**Walk-behind vacuum lifting cart for glass, 800 kg**

**Who and why**
- For glazing contractors and the hire firms that supply them. Two people should set panes that now need a crane or a large crew.
- Hire users change weekly, so controls must be plain and wear parts quick to change.

**Handling the pane**
- 800 kg close in, 400 kg at full reach.
- At full reach, the pane's face is 1.2 m ahead of the front wheels.
- Upright pane: centre anywhere from 0.7 to 2.9 m above the floor.
- Pick panes up standing or lying flat; offer them up overhead. Slew 90° to either side; lock them landscape or portrait.
- Final sideways adjustment of ±40 mm without driving.
- Panes from 1.8 × 1.2 m upward, flat, dry and non-porous.

**Moving about**
- Battery drive, 4 km/h, steered on foot.
- Carries its load on slopes up to 3%.
- Empty, it passes an opening 1.2 m wide and 2.0 m high. Length up to 2.6 m, mass up to 1,600 kg, for trailer transport.
- 15 panes per charge, with short drives between; recharged from 230 V.

**Safety**
- EN 13155 for building sites: after any single vacuum fault, the remaining grip still holds twice the pane.
- No pane drops or sinks when a hose bursts or power fails.
- It must refuse loads that would tip it.

**Environment**
- Building sites: rain, dust, rough floors, door sills.

**Making it**
- 200 machines a year.
- The maker is a steel fabricator. No moulds or dies made for this product; one crew assembles each machine.

## Design

**What tips it**

The pane hangs ahead of the front wheels, so the front axle is the tipping line and everything starts there. I consider three ways to carry the pane. A front mast keeps it close, but 2.9 m of height under a 2.0 m opening needs telescoping stages, and 1.2 m of forward reach needs an arm on top of them. A fixed boom that just meets the reach holds the pane 1.40 m ahead of the axle all the time: 800 × 9.81 × 1.40 = 11.0 kN m. I choose a telescopic boom on a column at the rear. Retracted and level it holds the pane 0.82 m ahead, which is 6.4 kN m; 400 kg with 760 mm of extension makes 6.2 kN m.

The column leans back 13.5°, which puts the boom's pivot 256 mm behind its foot. A vertical column on the same foot would raise the 6.4 kN m to 8.4. Against this I estimate that the machine restores 10.7 kN m with the boom in and 9.3 with it out, to be confirmed by weighing. Two ballast blocks of about 195 kg each, centred 1.2 m behind the axle, supply 4.6 of that. Without them, 6.1 kN m remains and the rated pane tips the machine. Long legs reaching forward would replace ballast, but they stand where the wall or the glass rack is.

Sideways, a 700 mm track leaves too little margin for a slewed pane held high on a rough floor. A fixed track wide enough would not pass the opening. So two arms swing out and put castors 1,466 mm apart, 5 mm above the floor. Their pivots lean 3.5° forward, so stowing an arm also lifts its castor by about 55 mm. A castor caught on a sill may take 8.7 kN; the arm, 60 × 60 × 8 tube, then sees about 240 MPa at its lock hole.

**Boom and lift**

The outer tube is 150 × 100 × 8, the inner 120 × 80 × 8, both S355. They slide on acetal pads that are shimmed from stock, because welded tube is never true. Extended, the pads are 342 mm apart. The worst case is 800 kg with the boom out at 47°: about 13.4 kN m at the mouth with the head's own weight, or 155 MPa in the inner tube. The pads press with about 40 kN, and it is the wall under them that calls for 8 mm. I estimate 280 MPa there, to be tested. The mouth pads are changed from outside.

The lift cylinder, 70 mm bore, gives 69 kN at 18 MPa. Its lever is 416 mm with the boom level, 347 at −25° and 281 at 60°, so it gives 28.8, 24.0 and 19.4 kN m. With the boom in, the pane alone asks 16.3, 15.4 and 9.7; with it out at 60°, 12.7. The boom adds about 3. The extension cylinder pushes out with 35 kN against roughly 16 of weight and pad friction, and pulls back with 20.8.

**Half a turn of tilt**

From flat on trestles to overhead is 180°. A cylinder acting straight on the carrier would reach dead centre at both ends of that. A rocker and a bow-shaped link between cylinder and carrier keep a lever of 41 mm at the upper end and 24 mm at the lower. In the last 15° at the lower end a turned frame can touch the boom, so the limiter stops the tilt before them, where the lever is 40 mm. That is the tight spot: with the boom at 60° the cylinder needs about 69 kN before pin friction and has 76 at 18 MPa, 84 at the relief valve's 20. At the upper end, with the boom lowest, the link carries nearly 100 kN. That sets its 42CrMo4 plates and the 30 mm pins.

Slewing and turning the pane are done by hand: with the pane upright the kingpin is vertical, and the spindle passes through the pane's centre. Spring plungers lock the slew every 18° and the rotation every 45°.

**Grip**

Each 340 × 232 pad seals 720 cm². At −75 kPa, where the alarm begins, and a friction of 0.5, that is 2.7 kN in shear. Four pads on two circuits would leave 5.4 kN after a fault, and an 800 kg pane weighs 7.85 kN. Six pads leave 8.1 kN: an upright pane stays up, but without the factor of two. Leaning 27° with the pads above it, the pane also pulls at them: it needs 7.85 × (cos 27° / 0.5 + sin 27°) = 17.6 kN of suction, and three pads have 16.2, so it can slip. Fourteen would be needed for the factor at every tilt, and sixteen, in four rows of four, fit within the present outline; a cap on the load only gets round it, as the check below says. Each circuit has its own fuse, pump, check valve, tank and gauge. Two release buttons, one on each side of the column, must be held together to let go.

**Wheels and fine adjustment**

One bought drive wheel under the tail steers, drives and brakes. At 3% with the pane it needs 0.65 kN for the slope and about 0.43 for rolling. It gives 0.97 kN continuously and 3.0 at peak, so slopes are short work.

For the last millimetres sideways, the chassis slides ±50 mm on the front axle and a second bar, both 50 mm, pushed by a small cylinder. Moving the whole head instead would add mass at the end of the boom. With a front wheel at its estimated worst, 13.9 kN, the axle sees about 210 MPa at the bush and 260 at the 30 mm stub; it is hardened 42CrMo4. The stub's shoulder is drawn sharp; it must get a radius, and its fatigue has to be worked out.

**Making 200 a year**

Laser-cut plate and sawn tube, welded, need no dies. The tail's sides are 60 mm slab, so structure doubles as counterweight. The pin holes of boom and head are finished in line after welding. Hood and nose cover are 2 mm sheet on 3 mm rubber washers with slots, which absorb the scatter of the weldments. Cylinders, drive, power pack, valves, pumps, pads and the electronics, but for one relay board, are bought.

**Lines that must move**

Lift, tilt and extension have their holding valves on the barrel, so no hose holds a load. Steel pipes run along the boom. Beyond them the two tilt hoses hang in free loops and the vacuum hoses in coils, which spares a chain or reel. The drive's leads climb through the hollow steering shaft. A limiter works out load and reach from pressure, length and angles.

The chassis gets axle, steering and ballast first, then the equipment, then the boom, so it never stands nose-heavy. The boom, link and head pins have grease nipples at an open end, and the hood comes off with six screws.

**Check against the brief**

- 800 kg in, 400 kg out: met by the lift and extension cylinders. The tilt cylinder has almost no margin at its lower end with the boom at 60°: its pin friction has to be worked out, and a larger bore fitted if 18 MPa then falls short. That and the stability are to be tested.
- Reach ahead of the wheels, 1.2 m: met, 1.38 m.
- Centre height 0.7 to 2.9 m: met, 0.63 to 3.26 m.
- Flat, upright, overhead: the angles are met; overhead needs the boom above 37.5°. Picking up a flat pane needs it below 22.5°, because the limiter stops the tilt 15° before its lower end. After a sensor fault, with the override key held, only the operator keeps a turned frame off the boom there. That stays open: the tilt cylinder needs about 8 mm less stroke, to end the tilt by itself.
- Slew 90° each way, landscape and portrait: met, with the pane raised clear of the front wheels. Angles between the 45° steps do not lock.
- Sideways ±40 mm: met, ±50 at the axle. The chassis swings about the drive wheel as it shifts, so the pane also turns by up to 2°.
- Smallest pane 1.8 × 1.2 m: met; the pads cover 1.52 × 1.00 m.
- 4 km/h: met; the drive's rated 424° a second on a 150 mm radius is 1.11 m/s.
- 3% slopes: missed. The only brake is on the rear wheel, which the load lightens to about 3.1 kN with the boom in; it needs a friction of 0.21 to hold there and 0.35 to climb, and its grip is to be tested. The front wheels must get spring-closed brakes too, weak enough not to pitch the loaded machine forward, and open during the side shift, whose swing has to roll those wheels; their torque and the room at the hubs have to be worked out.
- Opening 1.2 × 2.0 m: met, 1.00 × 1.56 m with the frame turned upright. Length: met, 2.34 m.
- Mass 1,600 kg: estimated at 1,400, to be weighed.
- 15 panes: 15 × (110 A × 1.5 min + 50 A × 3 min) is 79 Ah of 120. The vacuum pumps, the controls and what the battery loses at 110 A have to be added; then to be tested. The charger on board takes 230 V.
- Twice the pane after a vacuum fault: missed at 800 kg, where the factor is barely 1 upright and 0.92 at a lean of 27°. The limiter has a second chart for such sites that ends at 400 kg; there it is just over 2 upright at a friction of 0.5, but 1.85 leaning, so that misses too. The frame must carry sixteen pads, eight on each circuit, which leaves 43.2 kN of suction for the 35.2 that twice the leaning pane needs; the friction is to be tested, and what their weight takes from the stability and the tilt cylinder has to be worked out.
- Burst hose or lost power: to be tested; the holding valves, check valves and tanks are there for it.
- Refusing to tip: to be tested. The limiter trips at 110% of its chart. With the boom level and out that is about 460 kg, and the machine tips near 600. With an arm stowed and the head slewed, the chart drops to 200 kg.
- Rain, dust, rough floors and sills: to be tested.
- 200 a year without dies: no dies are needed. That one crew can assemble each machine at that rate isn't shown; the hours have to be worked out.
- Two people, plain controls, wear parts quick to change: not shown. The tail's wear pads need the inner boom drawn out; changes must be timed and the controls tried by new users.

**Six pads and one brake are too few**

The model that follows still has both. The two changes hold up its release, as do the tilt cylinder's shorter stroke and the axle's radius.

design.py (build123d, millimetres) builds the pieces and their assembly, and ends with product, the parts list, where each made piece names the folder of its shop programs. Its other words: bodies: what moves as one, the first standing still; joins: how the copies of a body hold; joints: a tree, each at 0 in the pose drawn; stops: copies that meet at the end of a range; loops: pins that close a linkage; rolls: how it runs on the floor; springs: their two ends; cables: drawn only; order: each copy with the way it comes from, and how far; show: about six seconds of the product at work; along: threaded on before the wire is fixed; carries: the load of its use; yearly: how many are made in a year; spec: the ratings, loads, sizes and flows of such a product; drives: what moves each axis; tools: tool points with their payload. Part 1 of 5:

FILE: design.py
"""Walk-behind glazing robot, 800 kg. X is forward from the front axle, Y left, Z up."""

import math
from functools import cache

from build123d import *


def polar(radius, angle, centre=(0, 0)):
    return centre[0] + radius * math.cos(math.radians(angle)), centre[1] + radius * math.sin(math.radians(angle))


def bearing(a, b):
    return math.degrees(math.atan2(b[1] - a[1], b[0] - a[0]))


def ring_of(count, radius, start=0):
    return [polar(radius, start + k * 360 / count) for k in range(count)]


def corners_of(x, y):
    return [(-x, -y), (x, -y), (x, y), (-x, y)]


boom_angle, boom_low, boom_high = 12.5, -25, 60
steer_angle, swivel_angle, frame_angle, outrigger_angle = 25, -54, 36, 44
tilt_down, tilt_up, reach_stroke, shift_stroke, tiller_swing = 115, 65, 760, 100, 75

# Stock and standard sizes
sheet_t, wall_t, plate_t, deck_t, heavy_t = 2, 10, 12, 15, 20
pitch_of = {3: 0.5, 4: 0.7, 5: 0.8, 6: 1, 8: 1.25, 10: 1.5, 12: 1.75}
clear_of = {3: 3.4, 4: 4.5, 5: 5.5, 6: 6.6, 8: 9, 10: 11, 12: 13.5}
weld_gap, running_play, plug_grip, end_play, edge_break = 0.3, 0.06, 0.09, 0.5, 1
bush_grip, bush_close = 0.07, 0.04  # a bush's interference, and what its bore loses by it
end_thread, nipple_thread, keeper_thread = 30, 9, 2.5  # depths of blind threads, the last in diameters
cover_gap, cover_slot = 3, (13, 7)  # rubber washers and slots take up the scatter of the weldments

# Hull
belly = 135
floor_top = belly + heavy_t
hull_half, hull_front, heel_x, heel_top = 310, -232, -1008, 178
hull_in = hull_half - wall_t
front_wall_top, rear_wall_top, rear_wall_shoulder = 455, 736, 678
hull_holes, small_hull_holes = [(-823, 461), (-744, 461)], [(-270, 443), (-489, 186)]
drain_d, drains = 20, [(-850, -200), (-610, -265), (-610, 265), (-270, -265), (-270, 265), (-110, 0)]  # and one under each battery
window_y, window_z, window_size = 140, 610, (150, 90)  # ways for hoses and cables in the rear wall
inlet_at, inlet_d, earth_at, lift_lug_top = (-258, 600), 28, (-258, 655), 330  # on the rear wall
hull_inside = hull_front - heavy_t  # the front wall is heavy plate, for the nose sides bear on it
cross_z, cross_depth = 515, 80  # a member across the rear wall leads the tail's moment into the hull sides
nose_hose_way = (130, 411)

# Column
pivot = (-1262, 1223)
lean, column_depth, column_half, web_top = 13.5, 190, 40, 1215


def column_x(z, ahead=0):
    """Where the column's centre line, or a line that far ahead of it, is at height z."""
    return pivot[0] + (pivot[1] - z) * math.tan(math.radians(lean)) + ahead / math.cos(math.radians(lean))


def wall_x(z):
    return column_x(z, column_depth / 2)


# Tail and ballast
steer_x, tail_x, tail_half, tail_low, tail_top, deck_half, tongue_x = -1405, -1508, 110, 339, 535, 102, -1110
tail_slab, tail_weight = 60, (-1350, -1202)  # the tail is nearly solid, as part of the counterweight
tail_in = tail_half - tail_slab
deck_top = tail_top + deck_t
wheel_arch = [(-1336, tail_low), (-1190, 303), (-1108, 183)]
ballast_t, ballast_top, ballast_gap, ballast_rod_d = 180, 540, 8, 24
ballast_half = tail_half + ballast_t
ballast_rods = [(-1470, 438), (-1186, 438)]

# Hood
hood_centre, hood_r, hood_lip, hood_rear, hood_front, hood_hem = (-960, -608), 1300, 32, -1045, -228, 434
facet_wide, facet_high, facet_lean = 50, 58, 15
crown_centre = polar(facet_high, 90 - facet_lean, hood_centre)
hood_half = hull_half + cover_gap
crown_half = hood_half - facet_wide
hood_slot_x, hood_slot_half = -775, 48
hood_screws = [polar(hood_r - hood_lip / 2, a, hood_centre) for a in (91, 74, 58)]


def arc_z(x, radius=hood_r, centre=hood_centre):
    return centre[1] + math.sqrt(radius**2 - (x - centre[0]) ** 2)


hood_slot_centre = (hood_slot_x, arc_z(hood_slot_x, hood_r, crown_centre))

# Nose and side shift
nose_half, nose_x, nose_top, bumper_top = 193, 72, 320, 225
nose_in, cover_half, cover_x = nose_half - heavy_t, nose_half + cover_gap, nose_x + plate_t + cover_gap + sheet_t
cover_line = [(hull_front + cover_gap, 430), (-85, 430), (cover_x, 345), (cover_x, 207)]
cover_screws = [(-190, 295), (40, 295)]
tyre_d, tyre_w, track = 400, 104, 700
axle_z = tyre_d / 2
bar_d, guide_x, ram_mount = 50, -130, 24
bar_play = 0.12  # with room for the bars' chrome
shift_at = (guide_x / 2, axle_z)  # the ram pushes midway between the two bars
slide_bush = (bar_d, 60, 72, 30, 24)  # bore, seat, flange, length, flange thickness
wiper, grease_groove = (bar_d, 58, 4), (13, 4, 1.5)  # the groove's place in the flange, its width and depth
carriage_in = nose_half + slide_bush[4] + shift_stroke / 2
axle_step_d, stub_d, hub_in, hub_out, hub_d = 40, 30, 305, 400, 78
collar_d, collar_lip, clamp_way = 50, 3, 1.5  # the hub bolt clamps bearings, collar and axle plate against the axle's shoulder
step_end = hub_in - collar_lip - clamp_way
ball_bearing = (stub_d, 62, 16)  # 6206
wheel_seat = ball_bearing[1] - 0.02  # N7
rim_flange_r, rim_r, rim_web, rim_hole_r, rim_bolt_r, rim_clock = 117, 103, 12, 68, 74, 14

# Outriggers
outrigger_at, outrigger_tube, outrigger_z, castor_reach = (-382, 358), (60, 60, 8, 10), 186, 540
clevis_lean, clevis_in, pivot_sleeve_d = 3.5, 36, 34  # the pivot leans forward: the arm is level when out, and lifts its castor 55 when stowed
lock_reach, lock_d, outrigger_pin_d, lock_pull, arm_screw_at = 55, 16, 25, 125, (-18, -12)
lock_hole, outrigger_hole = lock_d + 0.4, outrigger_pin_d + 0.3
outrigger_stop = polar((outrigger_tube[0] + lock_d) / 2 + 1, outrigger_angle - 90, polar(lock_reach, outrigger_angle))
castor_plate, castor_holes, castor_wheel_d, castor_wheel_w, castor_trail, castor_clear, castor_h = (100, 82), corners_of(40, 30), 100, 50, 32, 5, 125
castor_top = castor_clear + castor_h
post_len = outrigger_z - castor_top - wall_t
# On a sill a castor may take its tyre's place, with 8.7 kN: the arm then bears 240 MPa, and a rib behind each upper lug backs the hull side
rib_rear, rib_w, rib_z, gusset_x, weld_room = -592, 80, outrigger_z + clevis_in, -470, 8
flag_x, flag_gap, arm_switch = (12, 36), 3, (12, 45)  # a switch in the hull side reads a flag on the arm when that is out; its thread and length
arm_switch_at = (outrigger_at[0] + sum(flag_x) / 2, outrigger_z)

# Steering and tiller
drive_wheel_d, drive_wheel_w, drive_top, drive_flange_d, drive_flange_t = 300, 100, 318, 110, 14
drive_screws, cable_channel, bell_mouth = ring_of(6, 43), (30, 11), 8  # the motor's leads pass under the flange into the shaft
roller_bearing, locknut, housing_d, housing_bore = (50, 80, 20), (50, 70, 11), 100, 72  # 32010 and KM10
roller_seat = roller_bearing[1] - 0.03  # N7
steer_tube_z, steer_bearings_z, locknut_pitch = (336, 556), (345, 515), 1.5
steer_seats = (steer_bearings_z[0] + roller_bearing[2] - steer_tube_z[0], steer_tube_z[1] - steer_bearings_z[1])
steer_thread_end = steer_bearings_z[1] + roller_bearing[2] - 2
steer_stub_d, steer_bore, steer_top, hub_z, hub_top, tiller_hub_d, hub_skirt_d = 40, 24, 610, 549, 654, 50, 78
hub_window, hub_skirt_h, cheek_low = (630, 24), 30, 606
hub_key, key_z, key_seat, key_way = (12, 6, 50), hub_z + 30, 3.9, (12.1, 2.3)  # DIN 6885-3; its depth in the shaft, and its way in the hub
hub_slit, pinch_at, pinch_seat, pinch_room = 2, (29.5, hub_z + hub_skirt_h / 2), 13, 18  # a screw across the slit clamps the hub
tiller_tube, tiller_hinge, tiller_x, tiller_bend_r, tiller_slant, tiller_heel, tiller_top = (40, 40, 2.5, 5), (-56, 719), -132, 120, 37, 32, 1350
tiller_cheek_t, stop_bar_d, tiller_socket_z, tiller_hole, tiller_toe, tie_z = 8, 20, 1290, 12.3, 40, 877
stop_bar_off = tiller_tube[0] / 2 + stop_bar_d / 2
stop_bar_at = polar(stop_bar_off / math.cos(math.radians(tiller_swing / 2)), 180 + tiller_slant + tiller_swing / 2, tiller_hinge)
tiller_switch_at = (tiller_hinge[0] + 27, tiller_hinge[1] + 6)  # the heel covers it from 19 degrees on
cutoff_at, cutoff_d = (-7.5, -26.5), 14  # a hole in the heel uncovers it again from 67 degrees on
tiller_park, catch_d, catch_thread, catch_up = 12, 12, (20, 1.5), 26  # a spring catch before the heel parks the tiller clear of the boom's tail
catch_at = polar((tiller_tube[0] + catch_d) / 2 + 0.1, tiller_slant + tiller_park, polar(catch_up, 90 + tiller_slant + tiller_park, tiller_hinge))
steer_range, steer_stop_d, steer_stop_r, finger_w, finger_t, finger_z = 90, 16, 76, 28, 10, steer_tube_z[1] + 1
steer_stops = [polar(steer_stop_r, s * (180 - steer_range - math.degrees(math.asin((finger_w + steer_stop_d) / 2 / steer_stop_r))), (steer_x, 0)) for s in (-1, 1)]
cheek_in, cheek_out = tiller_hub_d / 2, tiller_hub_d / 2 + tiller_cheek_t
tiller_bush = (12.1, 16, 26, 15, cheek_in - tiller_tube[1] / 2 - 0.2)  # bore, seat, flange, length, flange thickness
# A gas spring on the left raises the tiller: 6 N m against 2.3 of its weight when upright, 25 against 16 when right down
gas_foot, gas_top = (-20, 624), polar(4, 180 + tiller_slant, polar(55, 90 + tiller_slant, tiller_hinge))
gas_len, gas_stroke, gas_boss_d, ball_d, ball_high, ball_thread = math.dist(gas_foot, gas_top), 50, 22, 10, 16, 9

# Boxes on the column
box_x, box_z, box_depth, box_lip = (-1300, -1042), (760, 1050), 195, 18
box_mid, box_w, box_h = sum(box_x) / 2, box_x[1] - box_x[0], box_z[1] - box_z[0]
box_out = column_half + box_depth
box_line = [(box_x[0] + box_lip, -box_out), (box_x[0], -box_out), (box_x[0], -column_half), (box_x[1], -column_half), (box_x[1], -box_out), (box_x[1] - box_lip, -box_out)]
box_mounts = [(-1205, 790), (-1110, 790), (-1255, 1028), (-1170, 1028)]
valve_mounts = [(-1240, 928), (-1138, 928)]
box_screws = [(box_mid + s * (box_w - box_lip) / 2, sum(box_z) / 2 + k * (box_h / 2 - 15)) for s in (-1, 1) for k in (-1, 0, 1)]
box_way, hose_way = ((-1170, 144), (200, 148)), ((-1254, 196), (52, 40))
stop_button_at, vacuum_way = (-1078, -190), ((-1265, -90), 30)
cross_way, cross_way_d = (-1277, 784), 20  # from box to box, behind the column
dial_d, button_d, panel_play, clinch_hole = 52, 22, 0.5, 5.4
dials = [(-175, 1005), (-175, 940), (-175, 875)]  # two gauges and the charge meter on the back of the control box
buttons = [(-112, 1005), (-112, 940), (-150, 812), (-198, 812)]  # release button, grip button, key switch, alarm
far_button = (150, 1005)  # the second release button is on the valve box, out of one hand's reach
override_at = (198, 812)  # the limiter's override, on the valve box
limiter_at, limiter_holes = ((box_mounts[0][0] + box_mounts[1][0]) / 2, box_mounts[0][1]), [(s * (box_mounts[1][0] - box_mounts[0][0]) / 2, 0) for s in (-1, 1)]
lever_xs, lever_y, lever_z, lever_d, lever_len, lever_throw = (-1122, -1154, -1186, -1218), 125, 1000, 10, 182, 14
lever_slot = (box_z[1] - lever_z) * math.tan(math.radians(lever_throw)) + lever_d / 2 / math.cos(math.radians(lever_throw))
gear_plate_t = 8
gear_face = -column_half - sheet_t - gear_plate_t
controller_at, contactor_at, fuse_at, board_at = (-1198, 862), (-1092, 960), (-1092, 850), (-1205, 977)
controller_holes, contactor_holes, fuse_holes = corners_of(68, 42), [(0, -34), (0, 34)], [(-20, 0), (20, 0)]
board_size, board_holes, board_spacer, plug_row = (146, 110, 1.6), corners_of(68, 50), 6, 47
board_channels, channel_plugs = {"A": -30, "B": 36}, {"switch": -25.5, "pump": -16, "gauge": -6.5, "release": 5, "valve": 17}
board_plugs = {**{f"{name} {circuit}": (start + x, -plug_row) for circuit, start in board_channels.items() for name, x in channel_plugs.items()},
               "supply": (0, -plug_row), "alarm": (0, plug_row), "limiter": (27, 21), "latch": (34, plug_row), "grip": (44, plug_row)}

# Inside the hull
battery_size, battery_xs = (175, 410, 240), (-348, -537)
battery_top = floor_top + battery_size[2]
tray_x, tray_half, tray_t = (-620, -285), 110, 8
tray_bolts = [(sum(battery_xs) / 2, s * 80) for s in (-1, 1)]
pump_spots, pump_holes = [(-578, 0), (-497, 0)], [(-25, -16), (25, 30)]
pack_at, pack_tank, pack_holes = (-765, 190), (200, 190, 280), corners_of(113, 70)
tank_spots, tank_d, tank_h, tank_holes = [(-708, -125), (-708, -238)], 100, 260, ring_of(2, 62, 25)  # they leave the lift cylinder's pin free to grease and draw
tank_ports, pipe_thread = [(26, 22), (26, -22), (-34, 0)], 13.2  # G1/4
charger_at, charger_holes = (-440, -257), [(-125, 0), (125, 0)]  # it stands on the right side rib
foot_t = 4

# Boom: along it from the root pin, and across it
outer_tube, inner_tube, boom_axis = (100, 150, 8, 12), (80, 120, 8, 12), 192  # the wear pads bear on the walls
boom_tail, boom_mouth, tail_chamfer, tail_cap_t = -142, 1078, 40, 4
inner_tail, inner_nose, cheek_rear, packer_len = -106, 1190, 1085, 100
bulkhead_snip, bulkhead_land = 6, 10
bulkheads_at = (inner_nose - packer_len, inner_nose - bulkhead_land - plate_t, inner_tail + bulkhead_land)  # they keep the tube square under a swivelled pane and back its tail pads
boom_half = outer_tube[0] / 2
grip_half = boom_half + plate_t
boom_under, boom_over = boom_axis - outer_tube[1] / 2, boom_axis + outer_tube[1] / 2
root_pin_d, pin_d, keeper_t, grease_way, grease_outlet = 40, 30, 5, 6.8, 3
pin_stop, keeper_flat, stop_play, nipple_recess = (12, 24), 1, 0.3, (18, 10)  # a flat on each pin's keeper lies against a welded stop
boss_len, flange_t = 92, 3.5
root_bush, link_bush, sickle_bush = (root_pin_d, 48, 62, 34, flange_t), (pin_d, 38, 50, 30, flange_t), (pin_d, 36, heavy_t)
root_boss_d, link_boss_d = 70, 56
reach_base, reach_eye, lift_eye, hook_at, hook_d = (128, 50), (1125, 50), (417, -12), (427, 315), 30
lift_base = (-787, 215)
tilt_base, rocker_at, tilt_at, rocker_tip, crank_tip = (746, 346), (1324, 105), (1553, 71), (1316, 369), (1602, 158)
tail_pads_at, mouth_pads_at, wear_play, shim_t = -66, 1036, 0.2, 0.8  # greased, and 342 apart with the boom out; the shims are picked to suit the tubes
wear_plate, wear_pegs, peg_hole, doubler = (80, 72), [(0, -20), (0, 20)], 10.4, (80, 88)  # above and below
wear_pad_d, spigot_d, wear_cover, wear_cover_t = 56, 20, 78, 6  # at the sides
wear_window, wear_screws = wear_pad_d + 0.4, corners_of(29, 29)
side_pad_seat = 2  # the tail's side pads lie so deep in the inner tube's walls
side_pad_t, wear_plate_t = [(outer_tube[k] - inner_tube[k]) / 2 - outer_tube[2] - wear_play - shim_t for k in (0, 1)]
pipe_d, pipe_wall, pipe_run, pipe_pitch, pipe_clamp, pipe_clamps_at, pipe_axis = 10, 1.5, (105, 985), 26, (30, 50, 14), (142, 930), 190
pipe_y, clamp_slit, fitting_in, fitting_out = grip_half + pipe_clamp[2], 1, 12, 22
oil_y, oil_stagger, oil_clamps_at = boom_half + heavy_t + pipe_clamp[2], 75, (230, pipe_clamps_at[1])  # room for two spanners at each union
sensor_at, sensor_holes, wire_at = (800, 236), [(-33, 0), (33, 0)], (1110, 70, 250)  # on the left; 270 to 1030 of wire are out
link_half, sickle_in, sickle_w, sickle_bow = 43, 10, 58, 86
rocker_len, sickle_len = math.dist(rocker_at, rocker_tip), math.dist(rocker_tip, crank_tip)
crank = polar(math.dist(tilt_at, crank_tip), bearing(tilt_at, crank_tip) + boom_angle)

# Head
kingpin_at, carrier_nose, carrier_low, index_r, index_step, swivel_lock_d = 150, 66, -70, 90, 18, 20
lug_in, index_hole = boss_len / 2 + flange_t + end_play, swivel_lock_d + 0.5
bridge_z, bridge_x = lug_in + heavy_t + 3, (66, 200)
index_rim, rim_offset, plunger_thread = index_r + 22, 4, (30, 2)  # the rim is eccentric: its gap to the swivel sensor follows the cosine of the swivel
swivel_sensor_x, head_sensor_x, head_sensor_holes = 134, 172, [(0, -24), (0, 24)]  # under the bridge, and on it
swivel_web_x, swivel_web_fork = (30, 150), (115, 66)  # it takes the lock's side load to the boss; where its fork starts
cheek_relief_at, cheek_relief_d = (57, -60), 60  # in the swivel plates: a nose cheek passes here at full tilt and swivel
housing_x, frame_reach, spindle_seats = (155, 255), 325, (roller_bearing[2], roller_bearing[2] + 2)
spindle_bore, spindle_nose_d, spindle_collar_d, gland_thread = 28, 45, 62, (12, 1.5)
union_thread, union_tapped, union_ports = (30, 2, 14), 17, (-48, -32)  # diameter, pitch and length of the thread

# Pad frame: x along the rails, y across them, z toward the glass from their front faces
frame_tube, rail_y, rung_xs, pad_x, pad_y, arm_over = (50, 50, 4, 6), 155, (156, 424), 590, 384, 45
tube_w = frame_tube[0]
clamp_size, clamp_t, clamp_holes = 80, 10, corners_of(30, 30)
rail_half = pad_x - tube_w / 2 - clamp_t
centre_half, ring_r, ring_holes, ring_hole_d, rung_way = 170, 97, 8, 12, 20
rotation_lock_d, ring_socket = 20, (20.5, 11)  # the ring's holes are opened out from behind for the plunger
spare_hole = (285, 11)
centre_back = -tube_w - deck_t
pad_size, pad_corner, pad_rim, pad_lip, pad_back, pad_z, pad_face, pad_port = (340, 232), 66, 13, 3, 20, 30, 52, (66, -78)
stud_d, pad_travel, spring_d, spring_wire, spring_coils, spring_free = 16, 5, 24, 2.5, 2.5, 25
stud_hole, vent_at, vent_d = stud_d + 0.2, rung_xs[1] - 60, 6


# Where the links stand
def at(x, y, z, axis=(0, 0, 1)):
    return Location(Plane((x, y, z), (0, 1, 0) if axis[0] else (1, 0, 0), axis))


def upright(y):
    """For a plate drawn in side view: it lies between y and y less its thickness."""
    return Pos(0, y, 0) * Rot(90, 0, 0)


def pair(outside, thickness):
    return [upright(thickness - outside), upright(outside)]


def across(x):
    """For a plate drawn in front view: it lies between x and x plus its thickness."""
    return Location(Plane.YZ.offset(x))


def sideways(spot, y):
    """At a spot of the side view, pointing outward from the centre plane."""
    return at(spot[0], y, spot[1], (0, math.copysign(1, y), 0))


def clevis(side):
    """An outrigger's leaning pivot, as seen from its arm."""
    return Rot(0, 0, -side * outrigger_angle) * Rot(0, clevis_lean, 0)


def lock_spot(side):
    return Pos(*polar(lock_reach, side * outrigger_angle))


def link(a, b):
    return Pos(a[0], 0, a[1]) * Rot(0, -bearing(a, b), 0)


def point(frame, x, y, z):
    return tuple((frame * Pos(x, y, z)).position)


def way(frame, x, y, z):
    return tuple(Vector(point(frame, x, y, z)) - frame.position)


def lift_eye_at(angle):
    return polar(math.hypot(*lift_eye), bearing((0, 0), lift_eye) + angle, pivot)


def rocker_tip_at(tilt):
    tip = polar(math.dist(tilt_at, crank_tip), bearing(tilt_at, crank_tip) + tilt, tilt_at)
    span = math.dist(rocker_at, tip)
    turn = math.degrees(math.acos((rocker_len**2 + span**2 - sickle_len**2) / (2 * rocker_len * span)))
    return polar(rocker_len, bearing(rocker_at, tip) + turn, rocker_at)


# Cylinders: bore, barrel, rod, then the lengths between the pins shut, as drawn and open
lift_ram = (70, 80, 40, *[math.dist(lift_base, lift_eye_at(a)) for a in (boom_low, boom_angle, boom_high)])
reach_ram = (50, 60, 32, *[math.dist(reach_base, reach_eye) + s for s in (0, 0, reach_stroke)])
tilt_ram = (80, 90, 32, *[math.dist(tilt_base, rocker_tip_at(a)) for a in (tilt_up, 0, -tilt_down)])
eye_d, eye_w, ram_foot, piston_t = 50, 98, 42, 30

BOOM = Pos(pivot[0], 0, pivot[1]) * Rot(0, -boom_angle, 0)
COLUMN = Pos(column_x(floor_top), 0, floor_top) * Rot(0, -lean, 0)
REAR_WALL = Pos(wall_x(floor_top), 0, floor_top) * Rot(0, -lean, 0) * across(0)
STEER = Pos(steer_x, 0, 0) * Rot(0, 0, steer_angle)
LIFT, REACH, TILT = link(lift_base, lift_eye_at(boom_angle)), BOOM * link(reach_base, reach_eye), BOOM * link(tilt_base, rocker_tip)
ROCKER, SICKLE = BOOM * link(rocker_at, rocker_tip), BOOM * link(rocker_tip, crank_tip)
HEAD = Pos(point(BOOM, tilt_at[0], 0, tilt_at[1]))
SWIVEL = HEAD * Pos(kingpin_at, 0, 0) * Rot(0, 0, swivel_angle)
FRAME = SWIVEL * across(frame_reach) * Rot(0, 0, frame_angle)
SIDES = (-1, 1)  # right, left
WHEELS = [sideways((0, axle_z), s * track / 2) * Rot(0, 0, rim_clock) for s in SIDES]
OUTRIGGERS = [Pos(outrigger_at[0], s * outrigger_at[1], outrigger_z) * Rot(0, 0, s * outrigger_angle) for s in SIDES]
CLEVISES = [place * clevis(s) for s, place in zip(SIDES, OUTRIGGERS)]
CASTORS = [place * Pos(castor_reach, 0, castor_top - outrigger_z) for place in OUTRIGGERS]
FORKS = [place * Rot(0, 0, -90 * s) for s, place in zip(SIDES, CASTORS)]
PADS = [FRAME * Pos(k * pad_x, s * pad_y, 0) * Rot(0, 0, 180 * (k > 0)) for s in (1, -1) for k in (-1, 0, 1)]
CLAMPS = [FRAME * Pos(k * pad_x, s * rail_y, -tube_w / 2) * Location(Plane((0, 0, 0), (0, 1, 0), (k, 0, 0))) for k in SIDES for s in SIDES]
WEAR = [BOOM * Pos(0, 0, boom_axis) * Rot(a, 0, 0) for a in (0, 180, 90, -90)]  # top, bottom, right, left
PIPE_CLAMPS = [BOOM * Location(Plane((u, s * (y - pipe_clamp[2]), pipe_axis), (1, 0, 0), (0, s, 0))) for s, y, us in zip(SIDES, (pipe_y, oil_y), (pipe_clamps_at, oil_clamps_at)) for u in us]
PIPES = [BOOM * Pos(oil_stagger * (s + k == 2), s * y, pipe_axis + k * pipe_pitch / 2) for s, y in zip(SIDES, (pipe_y, oil_y)) for k in SIDES]
GAS = STEER * Pos(0, cheek_out + ball_high, 0) * link(gas_foot, gas_top)


# Sketch and feature helpers: each works on the sketch or part that is open
def outline(*corners, mode=Mode.ADD):
    """A polygon; a corner (x, y, r) is rounded."""
    face = Face(Wire.make_polygon([c[:2] for c in corners]))
    for x, y, radius in (c for c in corners if len(c) > 2):
        face = face.fillet_2d(radius, [face.vertices().sort_by_distance((x, y, 0))[0]])
    add(face, mode=mode)


def wrap(*discs):
    """The outline of a string laid anticlockwise round discs (x, y, r); r = 0 is a corner, r < 0 a hollow."""
    runs, edges = [], []
    for a, b in zip(discs, discs[1:] + discs[:1]):
        out = bearing(a, b) - math.degrees(math.acos((a[2] - b[2]) / math.dist(a[:2], b[:2])))
        runs.append((polar(a[2], out, a), polar(b[2], out, b)))
    for (start, end), (onward, _), disc in zip(runs, runs[1:] + runs[:1], discs[1:] + discs[:1]):
        edges.append(Edge.make_line(start, end))
        if disc[2]:
            edges.append(Edge.make_tangent_arc(end, Vector(end) - Vector(start), onward))
    add(Face(Wire(edges)))


def figure(*path, mode=Mode.ADD):
    """A closed path of points; a list [via, end] is an arc through via."""
    edges, here = [], path[0]
    for step in (*path[1:], path[0]):
        end = step[1] if isinstance(step, list) else step
        if math.dist(here, end) > 1e-6:
            edges.append(Edge.make_three_point_arc(here, *step) if isinstance(step, list) else Edge.make_line(here, end))
        here = end
    add(Face(Wire(edges)), mode=mode)


def holes(d, *spots):
    with Locations(*spots):
        Circle(d / 2, mode=Mode.SUBTRACT)


def window(spot, size, radius=12):
    with Locations(spot):
        RectangleRounded(*size, radius, mode=Mode.SUBTRACT)


def slots(size, *spots):
    with Locations(*spots):
        SlotOverall(*size, mode=Mode.SUBTRACT)


def around(spot, pattern):
    return [(spot[0] + x, spot[1] + y) for x, y in pattern]


def hollow_section(w, h, wall, radius):
    RectangleRounded(w, h, radius)
    RectangleRounded(w - 2 * wall, h - 2 * wall, radius - wall, mode=Mode.SUBTRACT)


def folded(line, thickness, radius):
    """A strip on the right of a line that turns to the right; radius is the inner one."""
    ways = [bearing(a, b) for a, b in zip(line, line[1:])]
    inner = [polar(thickness / math.cos(math.radians(((a - b) % 360) / 2)), a - ((a - b) % 360) / 2 - 90, p) for p, a, b in zip(line, ways[:1] + ways, ways + ways[-1:])]
    outline(line[0], *[(*p, radius + thickness) for p in line[1:-1]], line[-1], inner[-1], *[(*p, radius) for p in inner[-2:0:-1]], inner[0])


def peg(d, length, place, mode=Mode.ADD):
    """A cylinder that stands on a place."""
    add(Solid.make_cylinder(d / 2, length).moved(place), mode=mode)


def drill(d, depth, place):
    """A hole that goes down from a place."""
    peg(d, depth, place * Pos(0, 0, -depth), Mode.SUBTRACT)


def block(xs, ys, zs, radius=0, mode=Mode.ADD):
    solid = Solid.make_box(xs[1] - xs[0], ys[1] - ys[0], zs[1] - zs[0], Plane((xs[0], ys[0], zs[0])))
    add(solid.fillet(radius, solid.edges().filter_by(Axis.Z)) if radius else solid, mode=mode)


def core_depth(d, depth):
    return depth + 3 * pitch_of[d]


def blind_hole(d, depth, place):
    drill(d, depth, place)
    add(Solid.make_cone(d / 2, 0, 0.3 * d).moved(place * Pos(0, 0, -depth) * Rot(180, 0, 0)), mode=Mode.SUBTRACT)


def blind_thread(d, depth, place):
    drill(d, depth, place)
    blind_hole(d - pitch_of[d], core_depth(d, depth), place)


def countersink(d, place):
    add(Solid.make_cone(1.12 * d, 0, 1.12 * d).moved(place * Rot(180, 0, 0)), mode=Mode.SUBTRACT)


def sleeve(bore, outside, length, lead=edge_break):
    """The half section of a ring with its four edges broken."""
    a, b = bore / 2, outside / 2
    outline((a + lead, 0), (b - lead, 0), (b, lead), (b, length - lead), (b - lead, length), (a + lead, length), (a, length - lead), (a, lead))


# Chassis: one MAG weldment of laser-cut plate and flame-cut slab
def make_floor():
    half = [(tongue_x, tail_half + 10), (heel_x, tail_half + 10), (heel_x, hull_in), (hull_front, hull_in), (hull_front, nose_in), (nose_x, nose_in)]
    with BuildPart() as part:
        with BuildSketch():
            outline(*[(x, -y) for x, y in half], *half[::-1])
            holes(drain_d, *drains, *[(x, 0) for x in battery_xs])
            holes(10, *tray_bolts)
            holes(8, *around(pack_at, pack_holes), *[h for spot in tank_spots for h in around(spot, tank_holes)])
        extrude(amount=heavy_t)
    return part.part


def make_hull_side():
    edge, shoulder = hood_r - 3, arc_z(wall_x(hood_centre[1] + hood_r), hood_r - 3)
    with BuildPart() as part:
        with BuildSketch():
            figure((heel_x + 16, belly), (hull_front, belly), (hull_front, arc_z(hull_front, edge)), [polar(edge, 75, hood_centre), (wall_x(shoulder), shoulder)],
                   (wall_x(heel_top), heel_top), (heel_x, heel_top), (heel_x, belly + 14))
            holes(clear_of[10], *hull_holes)
            holes(clear_of[6], *small_hull_holes)
            holes(6, *hood_screws)
            holes(arm_switch[0], arm_switch_at)
        extrude(amount=wall_t)
    return part.part


def make_front_wall():
    with BuildPart() as part:
        with BuildSketch():
            outline((-hull_in, floor_top), (hull_in, floor_top), (hull_in, front_wall_top), (-hull_in, front_wall_top))
            window(nose_hose_way, (50, 26))
        extrude(amount=heavy_t)
    return part.part


def up_column(z):
    return (z - floor_top) / math.cos(math.radians(lean))


def make_rear_wall():
    half = [(hull_in, 0), (hull_in, up_column(rear_wall_shoulder)), (crown_half - 10, up_column(rear_wall_top))]
    with BuildPart() as part:
        with BuildSketch():
            outline(*half, *[(-y, s) for y, s in half[::-1]])
            for side in SIDES:
                window((side * window_y, up_column(window_z)), window_size)
            holes(inlet_d + panel_play, (inlet_at[0], up_column(inlet_at[1])))
            holes(6, (earth_at[0], up_column(earth_at[1])))
        extrude(amount=wall_t)
    return part.part


def make_cross_member():  # it stands square on the rear wall
    with BuildPart() as part:
        with BuildSketch():
            Rectangle(cross_depth, 2 * hull_in, align=(Align.MIN, Align.CENTER))
        extrude(amount=heavy_t)
    return part.part


def make_side_rib():
    with BuildPart() as part:
        with BuildSketch():
            outline((rib_rear, -hull_in), (hull_inside, -hull_in), (hull_inside, rib_w - hull_in), (rib_rear, rib_w - hull_in, 12))
            holes(8, *around(charger_at, charger_holes))
        extrude(amount=deck_t)
    return part.part


def make_rib_gusset():  # its outer corners are snipped for the seams, and let water run to the drains
    high = rib_z - floor_top
    with BuildPart() as part:
        with BuildSketch():
            outline((0, weld_room), (weld_room, 0), (rib_w, 0), (rib_w, high), (weld_room, high), (0, high - weld_room))
        extrude(amount=plate_t)
    return part.part


def make_column_side():
    r = column_depth / 2
    with BuildPart() as part:
        with BuildSketch():
            wrap((column_x(floor_top, -r), floor_top, 0), (column_x(floor_top, r), floor_top, 0), (*pivot, r))
            holes(root_boss_d + weld_gap, pivot)
            holes(8, *box_mounts, *valve_mounts)
        extrude(amount=plate_t)
    return part.part


def make_column_web():
    with BuildPart() as part:
        with BuildSketch():
            Rectangle(2 * (column_half - plate_t), up_column(web_top) - 30, align=(Align.CENTER, Align.MIN))
        extrude(amount=wall_t)
    return part.part


def boss(bore, outside):
    with BuildPart() as part:
        with BuildSketch(Plane.XZ):
            sleeve(bore, outside, boss_len)
        revolve(axis=Axis.Z)
    return part.part


def make_root_boss():
    return boss(root_bush[1], root_boss_d)


def make_tail_side():
    with BuildPart() as part:
        with BuildSketch():
            figure((tail_x, tail_top), (tail_x, tail_low), wheel_arch[0], wheel_arch[1:], (tongue_x + 10, floor_top), (wall_x(floor_top), floor_top), (wall_x(tail_top), tail_top))
            holes(ballast_rod_d + 1, *ballast_rods)
        extrude(amount=tail_slab)
    return part.part


def make_deck():
    front, notch, slot = wall_x(deck_top), column_x(deck_top, -column_depth / 2), column_half + weld_gap / 2
    half = [(tail_x + 6, deck_half, 10), (front, deck_half), (front, slot), (notch, slot)]
    with BuildPart() as part:
        with BuildSketch():
            outline(*[(x, -y, *r) for x, y, *r in half], *half[::-1])
            holes(housing_d + weld_gap, (steer_x, 0))
            holes(steer_stop_d + weld_gap, *steer_stops)
        extrude(amount=deck_t)
    return part.part


def make_tail_weight():
    rear, front = tail_weight
    with BuildPart() as part:
        with BuildSketch():
            outline((rear, tail_low), (front, tail_low), (front, tail_top - 2), (rear, tail_top - 2))
        extrude(amount=2 * tail_in)
    return part.part


def make_tail_end():
    with BuildPart() as part:
        with BuildSketch():
            Rectangle(2 * tail_in, tail_top - tail_low, align=(Align.CENTER, Align.MIN))
        extrude(amount=deck_t)
    return part.part


def roller_housing(length, seats):
    """A tube with a seat for a 32010 bearing in each end; seats are their depths."""
    low, high = seats[0], length - seats[1]
    seat, bore, out, c = roller_seat / 2, housing_bore / 2, housing_d / 2, edge_break
    with BuildPart() as part:
        with BuildSketch(Plane.XZ):
            outline((seat + c, 0), (out - c, 0), (out, c), (out, length - c), (out - c, length), (seat + c, length), (seat, length - c),
                    (seat, high), (bore, high), (bore, low), (seat, low), (seat, c))
        revolve(axis=Axis.Z)
    return part.part


def make_steering_tube():
    return roller_housing(steer_tube_z[1] - steer_tube_z[0], steer_seats)


def make_lift_lug():  # a rib that leads the cylinder's thrust into the foot of the column
    low, high = [(column_x(z, column_depth / 2 + wall_t), z, 0) for z in (floor_top, lift_lug_top)]
    with BuildPart() as part:
        with BuildSketch():
            wrap(low, (lift_base[0] + 75, floor_top, 0), (*lift_base, 42), high)
            holes(pin_d, lift_base)
        extrude(amount=plate_t)
    return part.part


def nose_side(with_ram):
    with BuildPart() as part:
        with BuildSketch():
            outline((hull_front, belly), (nose_x, belly), (nose_x, nose_top, 10), (hull_front, nose_top))
            holes(slide_bush[1], (0, axle_z), (guide_x, axle_z))
            holes(6, *cover_screws)
            if with_ram:
                holes(30, shift_at)
                holes(clear_of[8], *around(shift_at, corners_of(ram_mount, ram_mount)))
        extrude(amount=heavy_t)
        for x, z in around(shift_at, corners_of(ram_mount, ram_mount)) * with_ram:
            countersink(8, at(x, z, 0, (0, 0, -1)))
    return part.part


def make_nose_side_right():
    return nose_side(False)


def make_nose_side_left():
    return nose_side(True)


def make_bumper():
    with BuildPart() as part:
        with BuildSketch():
            Rectangle(2 * nose_half, bumper_top - belly, align=(Align.CENTER, Align.MIN))
        extrude(amount=plate_t)
    return part.part


def make_outrigger_lug():
    wall, lock = hull_half - outrigger_at[1], polar(lock_reach, outrigger_angle)
    with BuildPart() as part:
        with BuildSketch():
            wrap((-76, wall, 0), (86, wall, 0), (*outrigger_stop, 20), (*lock, 21), (-lock_reach, 0, 21))
            holes(outrigger_hole, (0, 0))
            holes(lock_hole, lock, (-lock_reach, 0))
            holes(lock_d + weld_gap, outrigger_stop)
        extrude(amount=plate_t)
    return part.part


# Ballast
def make_ballast_block():
    low = wheel_arch[2][1]
    with BuildPart() as part:
        with BuildSketch():
            figure((tail_x, ballast_top), (tail_x, tail_low), wheel_arch[0], wheel_arch[1:], (wall_x(low) - ballast_gap, low), (wall_x(ballast_top) - ballast_gap, ballast_top))
            holes(ballast_rod_d + 1, *ballast_rods)
        extrude(amount=ballast_t)
    return part.part


def tie_bar(d, length):
    """A round bar with an M12 thread in each end."""
    r, c = d / 2, edge_break
    with BuildPart() as part:
        with BuildSketch(Plane.XZ):
            outline((0, 0), (r - c, 0), (r, c), (r, length - c), (r - c, length), (0, length))
        revolve(axis=Axis.Z)
        blind_thread(12, end_thread, at(0, 0, length))
        blind_thread(12, end_thread, at(0, 0, 0, (0, 0, -1)))
    return part.part


def make_ballast_rod():
    return tie_bar(ballast_rod_d, 2 * ballast_half - 4)


def keeper(d, screw, sunk=False):
    with BuildPart() as part:
        with BuildSketch():
            Circle(d / 2)
            holes(clear_of[screw], (0, 0))
        extrude(amount=keeper_t)
        if sunk:
            countersink(screw, at(0, 0, keeper_t))
    return part.part


def make_large_keeper():
    return keeper(50, 12)


def make_small_keeper():
    return keeper(38, 6, sunk=True)


# Hood and nose cover: 2 mm sheet, TIG welded along the outside corners
def hood_arc(radius, centre, x0, x1):
    return [(x, arc_z(x, radius, centre)) for x in (x0, (x0 + x1) / 2, x1)]


def make_hood_crown():
    inner = hood_arc(hood_r, crown_centre, hood_rear, hood_front)
    outer = [polar(sheet_t, bearing(crown_centre, p), p) for p in inner]
    with BuildPart() as part:
        with BuildSketch(Plane.XZ):
            figure(inner[0], inner[1:], outer[2], outer[1::-1])
        extrude(amount=crown_half, both=True)
        with BuildSketch(Pos(hood_slot_centre[0], 0, hood_slot_centre[1]) * Rot(0, 90 - bearing(crown_centre, hood_slot_centre), 0)):
            with Locations((hood_rear - hood_slot_x, 0)):
                SlotCenterToCenter(2 * (hood_slot_x - hood_rear), 2 * hood_slot_half)
        extrude(amount=200, both=True, mode=Mode.SUBTRACT)
    return part.part


def facet_skin():
    """The inside of the left facet: the lip's upper edge, drawn up and inward to the crown."""
    edge = Edge.make_three_point_arc(*[(x, hood_half, z) for x, z in hood_arc(hood_r, hood_centre, hood_rear - 40, hood_front + 20)])
    skin = Face.extrude(edge, (crown_centre[0] - hood_centre[0], -facet_wide, crown_centre[1] - hood_centre[1]))
    return skin.split(Plane.YZ.offset(hood_rear), Keep.TOP).split(Plane.YZ.offset(hood_front), Keep.BOTTOM).face()


def make_hood_facet_left():
    skin = facet_skin()
    with BuildPart() as part:
        thicken(skin, amount=math.copysign(sheet_t, skin.normal_at().Z))
    return part.part


def make_hood_facet_right():
    with BuildPart() as part:
        add(make_hood_facet_left())
        mirror(about=Plane.XZ, mode=Mode.REPLACE)
    return part.part


def make_hood_lip():
    top, low = [hood_arc(r, hood_centre, hood_rear, hood_front) for r in (hood_r, hood_r - hood_lip)]
    with BuildPart() as part:
        with BuildSketch():
            figure(low[0], low[1:], top[2], top[1::-1])
            slots(cover_slot, *hood_screws)
        extrude(amount=sheet_t)
    return part.part


def make_hood_front():
    half = [(hood_half, hood_hem), (hood_half, arc_z(hood_front)), (crown_half, arc_z(hood_front, hood_r, crown_centre))]
    with BuildPart() as part:
        with BuildSketch():
            outline(*half, *[(-y, z) for y, z in half[::-1]])
        extrude(amount=sheet_t)
    return part.part


def make_nose_cover():
    with BuildPart() as part:
        with BuildSketch(Plane.XZ):
            folded(cover_line, sheet_t, sheet_t)
        extrude(amount=cover_half, both=True)
    return part.part


def make_nose_cover_side():
    hem, arch = cover_line[-1][1], slide_bush[2] / 2 + 6
    with BuildPart() as part:
        with BuildSketch():
            outline(cover_line[0], *[(*p, 2 * sheet_t) for p in cover_line[1:3]], cover_line[3], (cover_line[0][0], hem))
            outline((guide_x - arch, hem), (arch, hem), (arch, axle_z + arch, 20), (guide_x - arch, axle_z + arch, 20), mode=Mode.SUBTRACT)
            slots(cover_slot, *cover_screws)
        extrude(amount=sheet_t)
    return part.part


# Front axle
def make_axle():
    c, end = edge_break, hub_out - clamp_way
    half = [((bar_d - bar_play) / 2, carriage_in - c), (bar_d / 2 - c, carriage_in), (axle_step_d / 2 - 0.05, carriage_in), (axle_step_d / 2 - 0.05, step_end - c),
            (axle_step_d / 2 - c, step_end), (stub_d / 2, step_end), (stub_d / 2, end - c), (stub_d / 2 - c, end), (0, end)]
    with BuildPart() as part:
        with BuildSketch(Plane.XZ):
            outline(*half, *[(r, -z) for r, z in half[::-1]])
        revolve(axis=Axis.Z)
        for side in SIDES:
            blind_thread(12, end_thread, at(0, 0, side * end, (0, 0, side)))
    return part.part


def make_guide_bar():
    return tie_bar(bar_d - bar_play, 2 * carriage_in)


def make_axle_plate():
    with BuildPart() as part:
        with BuildSketch():
            wrap((guide_x, axle_z, 30), (0, axle_z, 40))
            holes(axle_step_d, (0, axle_z))
            holes(clear_of[12], (guide_x, axle_z))
            holes(17.5, shift_at)
        extrude(amount=deck_t)
    return part.part


def make_axle_collar():
    length, r, nose, bore = hub_in - carriage_in - deck_t, collar_d / 2, axle_step_d / 2, axle_step_d / 2 + 0.1
    with BuildPart() as part:
        with BuildSketch(Plane.XZ):
            outline((bore + 0.5, 0), (r, 0), (r, length - r + nose), (nose, length), (stub_d / 2 + 0.5, length), (stub_d / 2 + 0.5, length - collar_lip), (bore, length - collar_lip), (bore, 0.5))
        revolve(axis=Axis.Z)
    return part.part


def make_hub_spacer():
    with BuildPart() as part:
        with BuildSketch(Plane.XZ):
            sleeve(stub_d + 1, 38, hub_out - hub_in - 2 * ball_bearing[2], 0.5)
        revolve(axis=Axis.Z)
    return part.part


def flanged_bush(bore, seat, flange, length, thickness):
    """Its flange lies above z = 0, its seat below."""
    a, b, c = (bore + bush_close) / 2, (seat + bush_grip) / 2, 0.8
    with BuildPart() as part:
        with BuildSketch(Plane.XZ):
            outline((a + c, thickness), (a, thickness - c), (a, c - length), (a + c, -length), (b - c, -length), (b, 2 * c - length), (b, 0), (flange / 2, 0), (flange / 2, thickness))
        revolve(axis=Axis.Z)
    return part.part


def make_slide_bush():
    (z, wide, deep), bore, flange = grease_groove, slide_bush[0] + bush_close, slide_bush[2] / 2
    with BuildPart() as part:
        add(flanged_bush(*slide_bush))
        drill(wiper[1], wiper[2], Pos(0, 0, slide_bush[4]))
        drill(bore + 2 * deep, wide, Pos(0, 0, z + wide / 2))
        drill(8, flange, at(flange, 0, z, (1, 0, 0)))
    return part.part


def make_root_bush():
    return flanged_bush(*root_bush)


def make_link_bush():
    return flanged_bush(*link_bush)


def make_sickle_bush():
    with BuildPart() as part:
        with BuildSketch(Plane.XZ):
            sleeve(sickle_bush[0] + bush_close, sickle_bush[1] + bush_grip, sickle_bush[2], 0.5)
        revolve(axis=Axis.Z)
    return part.part


def make_crank_bush():  # its collar spaces the two sickle plates
    a, b, c, end = (sickle_bush[0] + bush_close) / 2, (sickle_bush[1] + bush_grip) / 2, 0.5, sickle_in + sickle_bush[2]
    half = [(21, sickle_in), (b, sickle_in), (b, end - c), (b - c, end), (a + c, end), (a, end - c)]
    with BuildPart() as part:
        with BuildSketch(Plane.XZ):
            outline(*half, *[(r, -z) for r, z in half[::-1]])
        revolve(axis=Axis.Z)
    return part.part


# Pins: the head bears at z = 0, the keeper is screwed onto the other end
def pin(d, grip, head, screw, screws, outlets=(), recessed=False):
    """screws: where the keeper's screws stand. outlets: where the grease comes out, from the middle of the grip."""
    r, end, c = (d - running_play) / 2, -grip - end_play, edge_break
    with BuildPart() as part:
        with BuildSketch(Plane.XZ):
            outline((0, end), (r - c, end), (r, end + 2 * c), (r, 0), (head / 2, 0), (head / 2, keeper_t - c), (head / 2 - c, keeper_t), (0, keeper_t))
        revolve(axis=Axis.Z)
        for x, y in screws:
            blind_thread(screw, keeper_thread * screw, at(x, y, end, (0, 0, -1)))
        if recessed:
            drill(*nipple_recess, at(0, 0, keeper_t))
        if outlets:
            drill(8, nipple_thread + recessed * nipple_recess[1], at(0, 0, keeper_t))
            drill(grease_way, grease_depth(grip, outlets), at(0, 0, keeper_t))
        for z in outlets:
            drill(grease_outlet, d / 2, at(d / 2, 0, z - grip / 2, (1, 0, 0)))
    return part.part


def grease_depth(grip, outlets):
    return keeper_t + grip / 2 - min(outlets) + grease_outlet


def stopped_keeper(d, grip, outside, screw, screws, outlets, sunk=False):
    """Two screws key it to its pin, and its flat keeps the pin from turning in the plates."""
    with BuildPart() as part:
        with BuildSketch():
            Circle(outside / 2)
            split(bisect_by=Plane.YZ.offset(d / 2 + keeper_flat), keep=Keep.BOTTOM)
            holes(clear_of[screw], *screws)
        extrude(amount=keeper_t)
        for x, y in screws * sunk:
            countersink(screw, at(x, y, keeper_t))
    return part.part


# Diameter, grip, head, the keeper's screws and their places, grease outlets
root_pin, kingpin = [(root_pin_d, grip, 50, 6, [(0, -12), (0, 12)], [0]) for grip in (2 * grip_half, 2 * (lug_in + heavy_t))]
boom_pin = (pin_d, 2 * grip_half, 44, 6, [(0, -7.5), (0, 7.5)], [0])
link_pin = (pin_d, 2 * link_half, 38, 6, [(0, -7.5), (0, 7.5)], [k * (sickle_in + heavy_t / 2) for k in (-1, 0, 1)])
outrigger_pin = (outrigger_pin_d, 2 * (clevis_in + plate_t), 34, 6, [(0, 0)])


def make_root_keeper():
    return stopped_keeper(*root_pin)


def make_keeper():
    return stopped_keeper(*boom_pin)


def make_link_keeper():
    return stopped_keeper(*link_pin, sunk=True)


def make_pin_stop():
    with BuildPart() as part:
        with BuildSketch():
            Rectangle(*pin_stop, align=(Align.MIN, Align.CENTER))
        extrude(amount=keeper_t)
    return part.part


def make_root_pin():
    return pin(*root_pin)


def make_kingpin():
    return pin(*kingpin)


def make_boom_pin():
    return pin(*boom_pin)


def make_link_pin():
    return pin(*link_pin, recessed=True)


def make_outrigger_pin():
    return pin(*outrigger_pin)


# Outriggers
def mitred_tube(start, end):
    """Along x; the mitre passes through the axis at the end, with the top the longer side."""
    half = outrigger_tube[1] / 2
    with BuildSketch(Plane.YZ.offset(start)) as section:
        hollow_section(*outrigger_tube)
    extrude(section.sketch, amount=end + half - start)
    split(bisect_by=Plane((end, 0, 0), z_dir=(1, 0, -1)), keep=Keep.BOTTOM)


def arm_screw(side):
    return sideways(arm_screw_at, side * outrigger_tube[0] / 2)

def outrigger_arm(side):
    with BuildPart() as part:
        mitred_tube(-outrigger_tube[0] / 2, castor_reach)
        drill(pivot_sleeve_d, 2 * clevis_in, clevis(side) * Pos(0, 0, clevis_in))
        drill(lock_hole, 2 * clevis_in, clevis(side) * lock_spot(side) * Pos(0, 0, clevis_in))
        drill(8, outrigger_tube[2], arm_screw(side))
    return part.part


def make_outrigger_tube():
    return outrigger_arm(-1)


def make_outrigger_tube_left():
    return outrigger_arm(1)


def make_outrigger_post():
    with BuildPart() as part:
        mitred_tube(0, post_len)
    return part.part


def make_pivot_sleeve():
    with BuildPart() as part:
        with BuildSketch(Plane.XZ):
            sleeve(outrigger_hole, pivot_sleeve_d - 0.1, 2 * clevis_in - end_play, 0.5)
        revolve(axis=Axis.Z)
    return part.part


def make_arm_flag():  # with the arm out, its end faces the hull side
    face, out = hull_half + flag_gap - outrigger_at[1], math.radians(outrigger_angle)
    with BuildPart() as part:
        with BuildSketch():
            outline(*[(x, face) for x in flag_x], *[(x, x * math.tan(out) - outrigger_tube[0] / 2 / math.cos(out)) for x in flag_x[::-1]])
        extrude(amount=deck_t)
    return part.part


def make_outrigger_stop():
    return rod(lock_d, 2 * (clevis_in + plate_t) + 10)


def make_castor_plate():
    with BuildPart() as part:
        with BuildSketch():
            RectangleRounded(*castor_plate, 8)
            holes(8, *castor_holes)
        extrude(amount=wall_t)
    return part.part


def make_lock_pin():
    r, end = lock_d / 2, -2 * (clevis_in + plate_t) - 22
    with BuildPart() as part:
        with BuildSketch(Plane.XZ):
            outline((0, end), (r - 3, end), (r, end + 6), (r, 0), (14, 0), (14, 14), (12, 16), (0, 16))
        revolve(axis=Axis.Z)
    return part.part


# Steering
KEY = Location(Plane((key_seat - steer_stub_d / 2, 0, key_z), (0, 0, 1), (-1, 0, 0)))  # the floor of the key's seat, at the back of the stub


def make_hub_key():
    with BuildPart() as part:
        with BuildSketch():
            SlotOverall(hub_key[2], hub_key[0])
        extrude(amount=hub_key[1])
    return part.part


def make_steering_shaft():
    seat, stub, c = roller_bearing[0] / 2, (steer_stub_d - running_play) / 2, edge_break
    flange, low, high = drive_top + drive_flange_t, *steer_bearings_z
    with BuildPart() as part:
        with BuildSketch(Plane.XZ):
            outline((steer_bore / 2, drive_top + bell_mouth), (steer_bore / 2 + bell_mouth, drive_top), (drive_flange_d / 2, drive_top),
                    (drive_flange_d / 2, flange), (spindle_collar_d / 2, flange), (spindle_collar_d / 2, low), (seat, low),
                    (seat, hub_z - c), (seat - c, hub_z), (stub, hub_z), (stub, steer_top - c), (stub - c, steer_top), (steer_bore / 2, steer_top))
        revolve(axis=Axis.Z)
        for x, y in drive_screws:
            drill(clear_of[8], drive_flange_t, at(x, y, flange))
            countersink(8, at(x, y, flange))
        add(make_hub_key().moved(KEY), mode=Mode.SUBTRACT)
    return part.part


def make_tiller_hub():
    r, skirt = tiller_hub_d / 2, hub_skirt_d / 2
    with BuildPart() as part:
        with BuildSketch(Plane.XZ):
            outline((steer_stub_d / 2, hub_z), (skirt, hub_z), (skirt, hub_z + hub_skirt_h), (r, hub_z + 48), (r, hub_top), (steer_stub_d / 2, hub_top))
        revolve(axis=Axis.Z)
        drill(hub_window[1], r, at(r, 0, hub_window[0], (1, 0, 0)))
        block((-steer_stub_d / 2 - key_way[1], 0), (-key_way[0] / 2, key_way[0] / 2), (hub_z, hub_top), mode=Mode.SUBTRACT)
        block((0, skirt), (-hub_slit / 2, hub_slit / 2), (hub_z, hub_window[0]), mode=Mode.SUBTRACT)
        for d, depth in ((pinch_room, skirt - pinch_seat), (clear_of[10], skirt), (10, hub_skirt_d)):
            drill(d, depth, sideways(pinch_at, skirt))
    return part.part


def make_steering_finger():
    with BuildPart() as part:
        with BuildSketch():
            SlotCenterToCenter(2 * steer_stop_r, finger_w)
            split(bisect_by=Plane.YZ, keep=Keep.BOTTOM)
            holes(hub_skirt_d + weld_gap, (0, 0))
        extrude(amount=finger_t)
    return part.part


def make_steering_stop():
    return rod(steer_stop_d, 2 * deck_t)


def cheek_outline(*crown):
    wrap((-20, cheek_low, 0), (20, cheek_low, 0), (20, hub_top, 0), *crown, (*stop_bar_at, 19), (-42, hub_top - 14, 0))
    holes(tiller_hole, tiller_hinge)
    holes(stop_bar_d + weld_gap, stop_bar_at)


def make_tiller_cheek():
    with BuildPart() as part:
        with BuildSketch():
            cheek_outline((*tiller_hinge, 24))
        extrude(amount=tiller_cheek_t)
    return part.part


def make_catch_cheek():  # the left one carries switch, catch and gas spring
    with BuildPart() as part:
        with BuildSketch():
            cheek_outline((*tiller_switch_at, 10), (*catch_at, 18))
            holes(8, tiller_switch_at, gas_foot)
            holes(catch_thread[0], catch_at)
        extrude(amount=tiller_cheek_t)
    return part.part


def rod(d, length):
    with BuildPart() as part:
        with BuildSketch():
            Circle(d / 2)
        extrude(amount=length / 2, both=True)
    return part.part


def make_stop_bar():
    return rod(stop_bar_d, 2 * cheek_out)


def make_tiller_heel():  # solid, for the stop bar and the hinge bolt bear on it
    with BuildPart() as part:
        with BuildSketch(Plane.XY.offset(-tiller_toe)):
            Rectangle(*tiller_tube[:2])
        extrude(amount=tiller_toe + tiller_heel)
        drill(tiller_bush[1], tiller_tube[1], sideways((0, 0), tiller_tube[1] / 2))
        drill(cutoff_d, tiller_tube[1], sideways(cutoff_at, tiller_tube[1] / 2))
    return part.part


tiller_foot = polar(tiller_heel, 90 + tiller_slant, tiller_hinge)
tiller_knee = (tiller_x, tiller_hinge[1] + (tiller_hinge[0] - tiller_x) / math.tan(math.radians(tiller_slant)))
tiller_bolt_z = tiller_top - 16


def make_tiller_tube():
    with BuildPart() as part:
        with BuildLine(Plane.XZ) as path:
            FilletPolyline(tiller_foot, tiller_knee, (tiller_x, tiller_top), radius=tiller_bend_r)
        with BuildSketch(Plane((tiller_x, 0, tiller_top))):
            hollow_section(*tiller_tube)
        sweep(path=path.line)
        drill(clear_of[8], tiller_tube[0], at(tiller_x + tiller_tube[0] / 2, 0, tiller_bolt_z, (1, 0, 0)))
    return part.part


def make_tiller_bush():
    bore, seat, flange, length, thickness = tiller_bush
    r = (seat + bush_grip) / 2
    with BuildPart() as part:
        with BuildSketch(Plane.XZ):
            outline((bore / 2, -length), (r - 0.5, -length), (r, 1 - length), (r, 0), (flange / 2, 0), (flange / 2, thickness), (bore / 2, thickness))
        revolve(axis=Axis.Z)
    return part.part


def make_gas_spring_boss():
    with BuildPart() as part:
        with BuildSketch():
            Circle(gas_boss_d / 2)
            holes(8, (0, 0))
        extrude(amount=cheek_out - tiller_tube[1] / 2)
    return part.part


# Boxes: the shell is drawn as it stands on the right of the column, with its open side to -y
def box_shell(turned):
    with BuildPart() as part:
        with BuildSketch(Plane.XY.offset(box_z[0] + sheet_t)):
            folded(box_line, sheet_t, sheet_t)
        extrude(amount=box_h - 2 * sheet_t)
        for d, spots in ((clear_of[8], box_mounts + valve_mounts * turned), (cross_way_d, [cross_way])):
            for x, z in spots:
                drill(d, sheet_t, at(2 * box_mid - x if turned else x, -column_half, z, (0, 1, 0)))
        for spot in box_screws:
            drill(clinch_hole, sheet_t, sideways(spot, -box_out))
        for d, spots in () if turned else ((dial_d, dials), (button_d, buttons)):
            for y, z in spots:
                drill(d + panel_play, sheet_t, at(box_x[0], y, z, (-1, 0, 0)))
        for y, z in (far_button, override_at) * turned:
            drill(button_d + panel_play, sheet_t, at(box_x[1], -y, z, (1, 0, 0)))
    return part.part


def make_control_box():
    return box_shell(False)


def make_valve_box():
    return box_shell(True)


def box_lid(side):
    with Locations((box_mid, side * (column_half + box_depth / 2))):
        RectangleRounded(box_w, box_depth, 2 * sheet_t)


def make_box_bottom():
    with BuildPart() as part:
        with BuildSketch():
            box_lid(1)
            window(*box_way)
        extrude(amount=sheet_t)
    return part.part


def make_control_box_top():
    with BuildPart() as part:
        with BuildSketch():
            box_lid(-1)
            holes(button_d + panel_play, stop_button_at)
            holes(vacuum_way[1], vacuum_way[0])
        extrude(amount=sheet_t)
    return part.part


def make_valve_box_top():
    with BuildPart() as part:
        with BuildSketch():
            box_lid(1)
            window(*hose_way)
            for x in lever_xs:
                window((x, lever_y), (lever_d + 4, 2 * lever_slot), lever_d / 2)
        extrude(amount=sheet_t)
    return part.part


def make_box_cover():
    with BuildPart() as part:
        with BuildSketch():
            with Locations((box_mid, sum(box_z) / 2)):
                RectangleRounded(box_w, box_h, 3)
            holes(clear_of[4], *box_screws)
        extrude(amount=sheet_t)
    return part.part


def make_gear_plate():
    with BuildPart() as part:
        with BuildSketch():
            with Locations((box_mid, sum(box_z) / 2)):
                RectangleRounded(box_w - 2 * box_lip - 4, box_h - 14, 6)
            window((cross_way[0] - 8, cross_way[1] - 8), (50, 50), 8)  # clears the grommet
            holes(clear_of[8], *box_mounts)
            holes(5, *around(controller_at, controller_holes), *around(contactor_at, contactor_holes), *around(fuse_at, fuse_holes))
            holes(3, *around(board_at, board_holes))
        extrude(amount=gear_plate_t)
        for x, z in box_mounts:
            countersink(8, at(x, z, gear_plate_t))
    return part.part


def make_relay_board():
    with BuildPart() as part:
        with BuildSketch():
            Rectangle(*board_size[:2])
            holes(3.2, *board_holes)
        extrude(amount=board_size[2])
    return part.part


def make_battery_frame():
    x, y, _ = battery_size
    rear, half = battery_xs[1] - x / 2 - 12, y / 2 + 12
    with BuildPart() as part:
        with BuildSketch():
            outline((rear, -half, 10), (hull_inside, -half), (hull_inside, half), (rear, half, 10))
            for centre in battery_xs:
                window((centre, 0), (x + 1, y + 1), 5)
            window((sum(battery_xs) / 2, 0), (40, y - 120), 5)
        extrude(amount=wall_t)
    return part.part


def make_battery_tray():
    with BuildPart() as part:
        with BuildSketch():
            with Locations((sum(tray_x) / 2, 0)):
                RectangleRounded(tray_x[1] - tray_x[0], 2 * tray_half, 12)
            holes(clear_of[10], *tray_bolts)
            holes(5, *[h for spot in pump_spots for h in around(spot, pump_holes)])
        extrude(amount=tray_t)
    return part.part


# Outer boom
def make_outer_boom():
    with BuildPart() as part:
        with BuildSketch(Plane.YZ.offset(boom_tail)):
            hollow_section(*outer_tube)
        extrude(amount=boom_mouth - boom_tail)
        top = outer_tube[1] / 2
        with BuildSketch(Plane.XZ):
            outline((boom_tail, top - tail_chamfer), (boom_tail + tail_chamfer, top), (boom_tail, top))
        extrude(amount=boom_half, both=True, mode=Mode.SUBTRACT)
        for x, y in wear_pegs:
            drill(clear_of[10], outer_tube[1], Pos(mouth_pads_at + x, y, top))
        drill(wear_window, outer_tube[0], sideways((mouth_pads_at, 0), boom_half))
        for spot in around((mouth_pads_at, 0), wear_screws):
            drill(6, outer_tube[0], sideways(spot, boom_half))
    return part.part


tail_cap_x, tail_cap_half = boom_tail - 0.5, boom_half - 2
tail_cap_line = [(tail_cap_x - tail_cap_t, boom_under), (tail_cap_x - tail_cap_t, boom_over - tail_chamfer + tail_cap_t * math.tan(math.pi / 8)),
                 polar(tail_cap_t, 135, (tail_cap_x + tail_chamfer, boom_over))]


def make_tail_cap():
    with BuildPart() as part:
        with BuildSketch(Plane.XZ):
            folded(tail_cap_line, tail_cap_t, tail_cap_t)
        extrude(amount=tail_cap_half, both=True)
    return part.part


def make_root_plate():
    with BuildPart() as part:
        with BuildSketch():
            wrap((0, 0, 110), (132, -12, 28), (154, 212, 10), (-104, 212, 10))
            holes(root_pin_d, (0, 0))
            holes(pin_d, reach_base)
            holes(6, (pipe_clamps_at[0], pipe_axis))
        extrude(amount=plate_t)
    return part.part
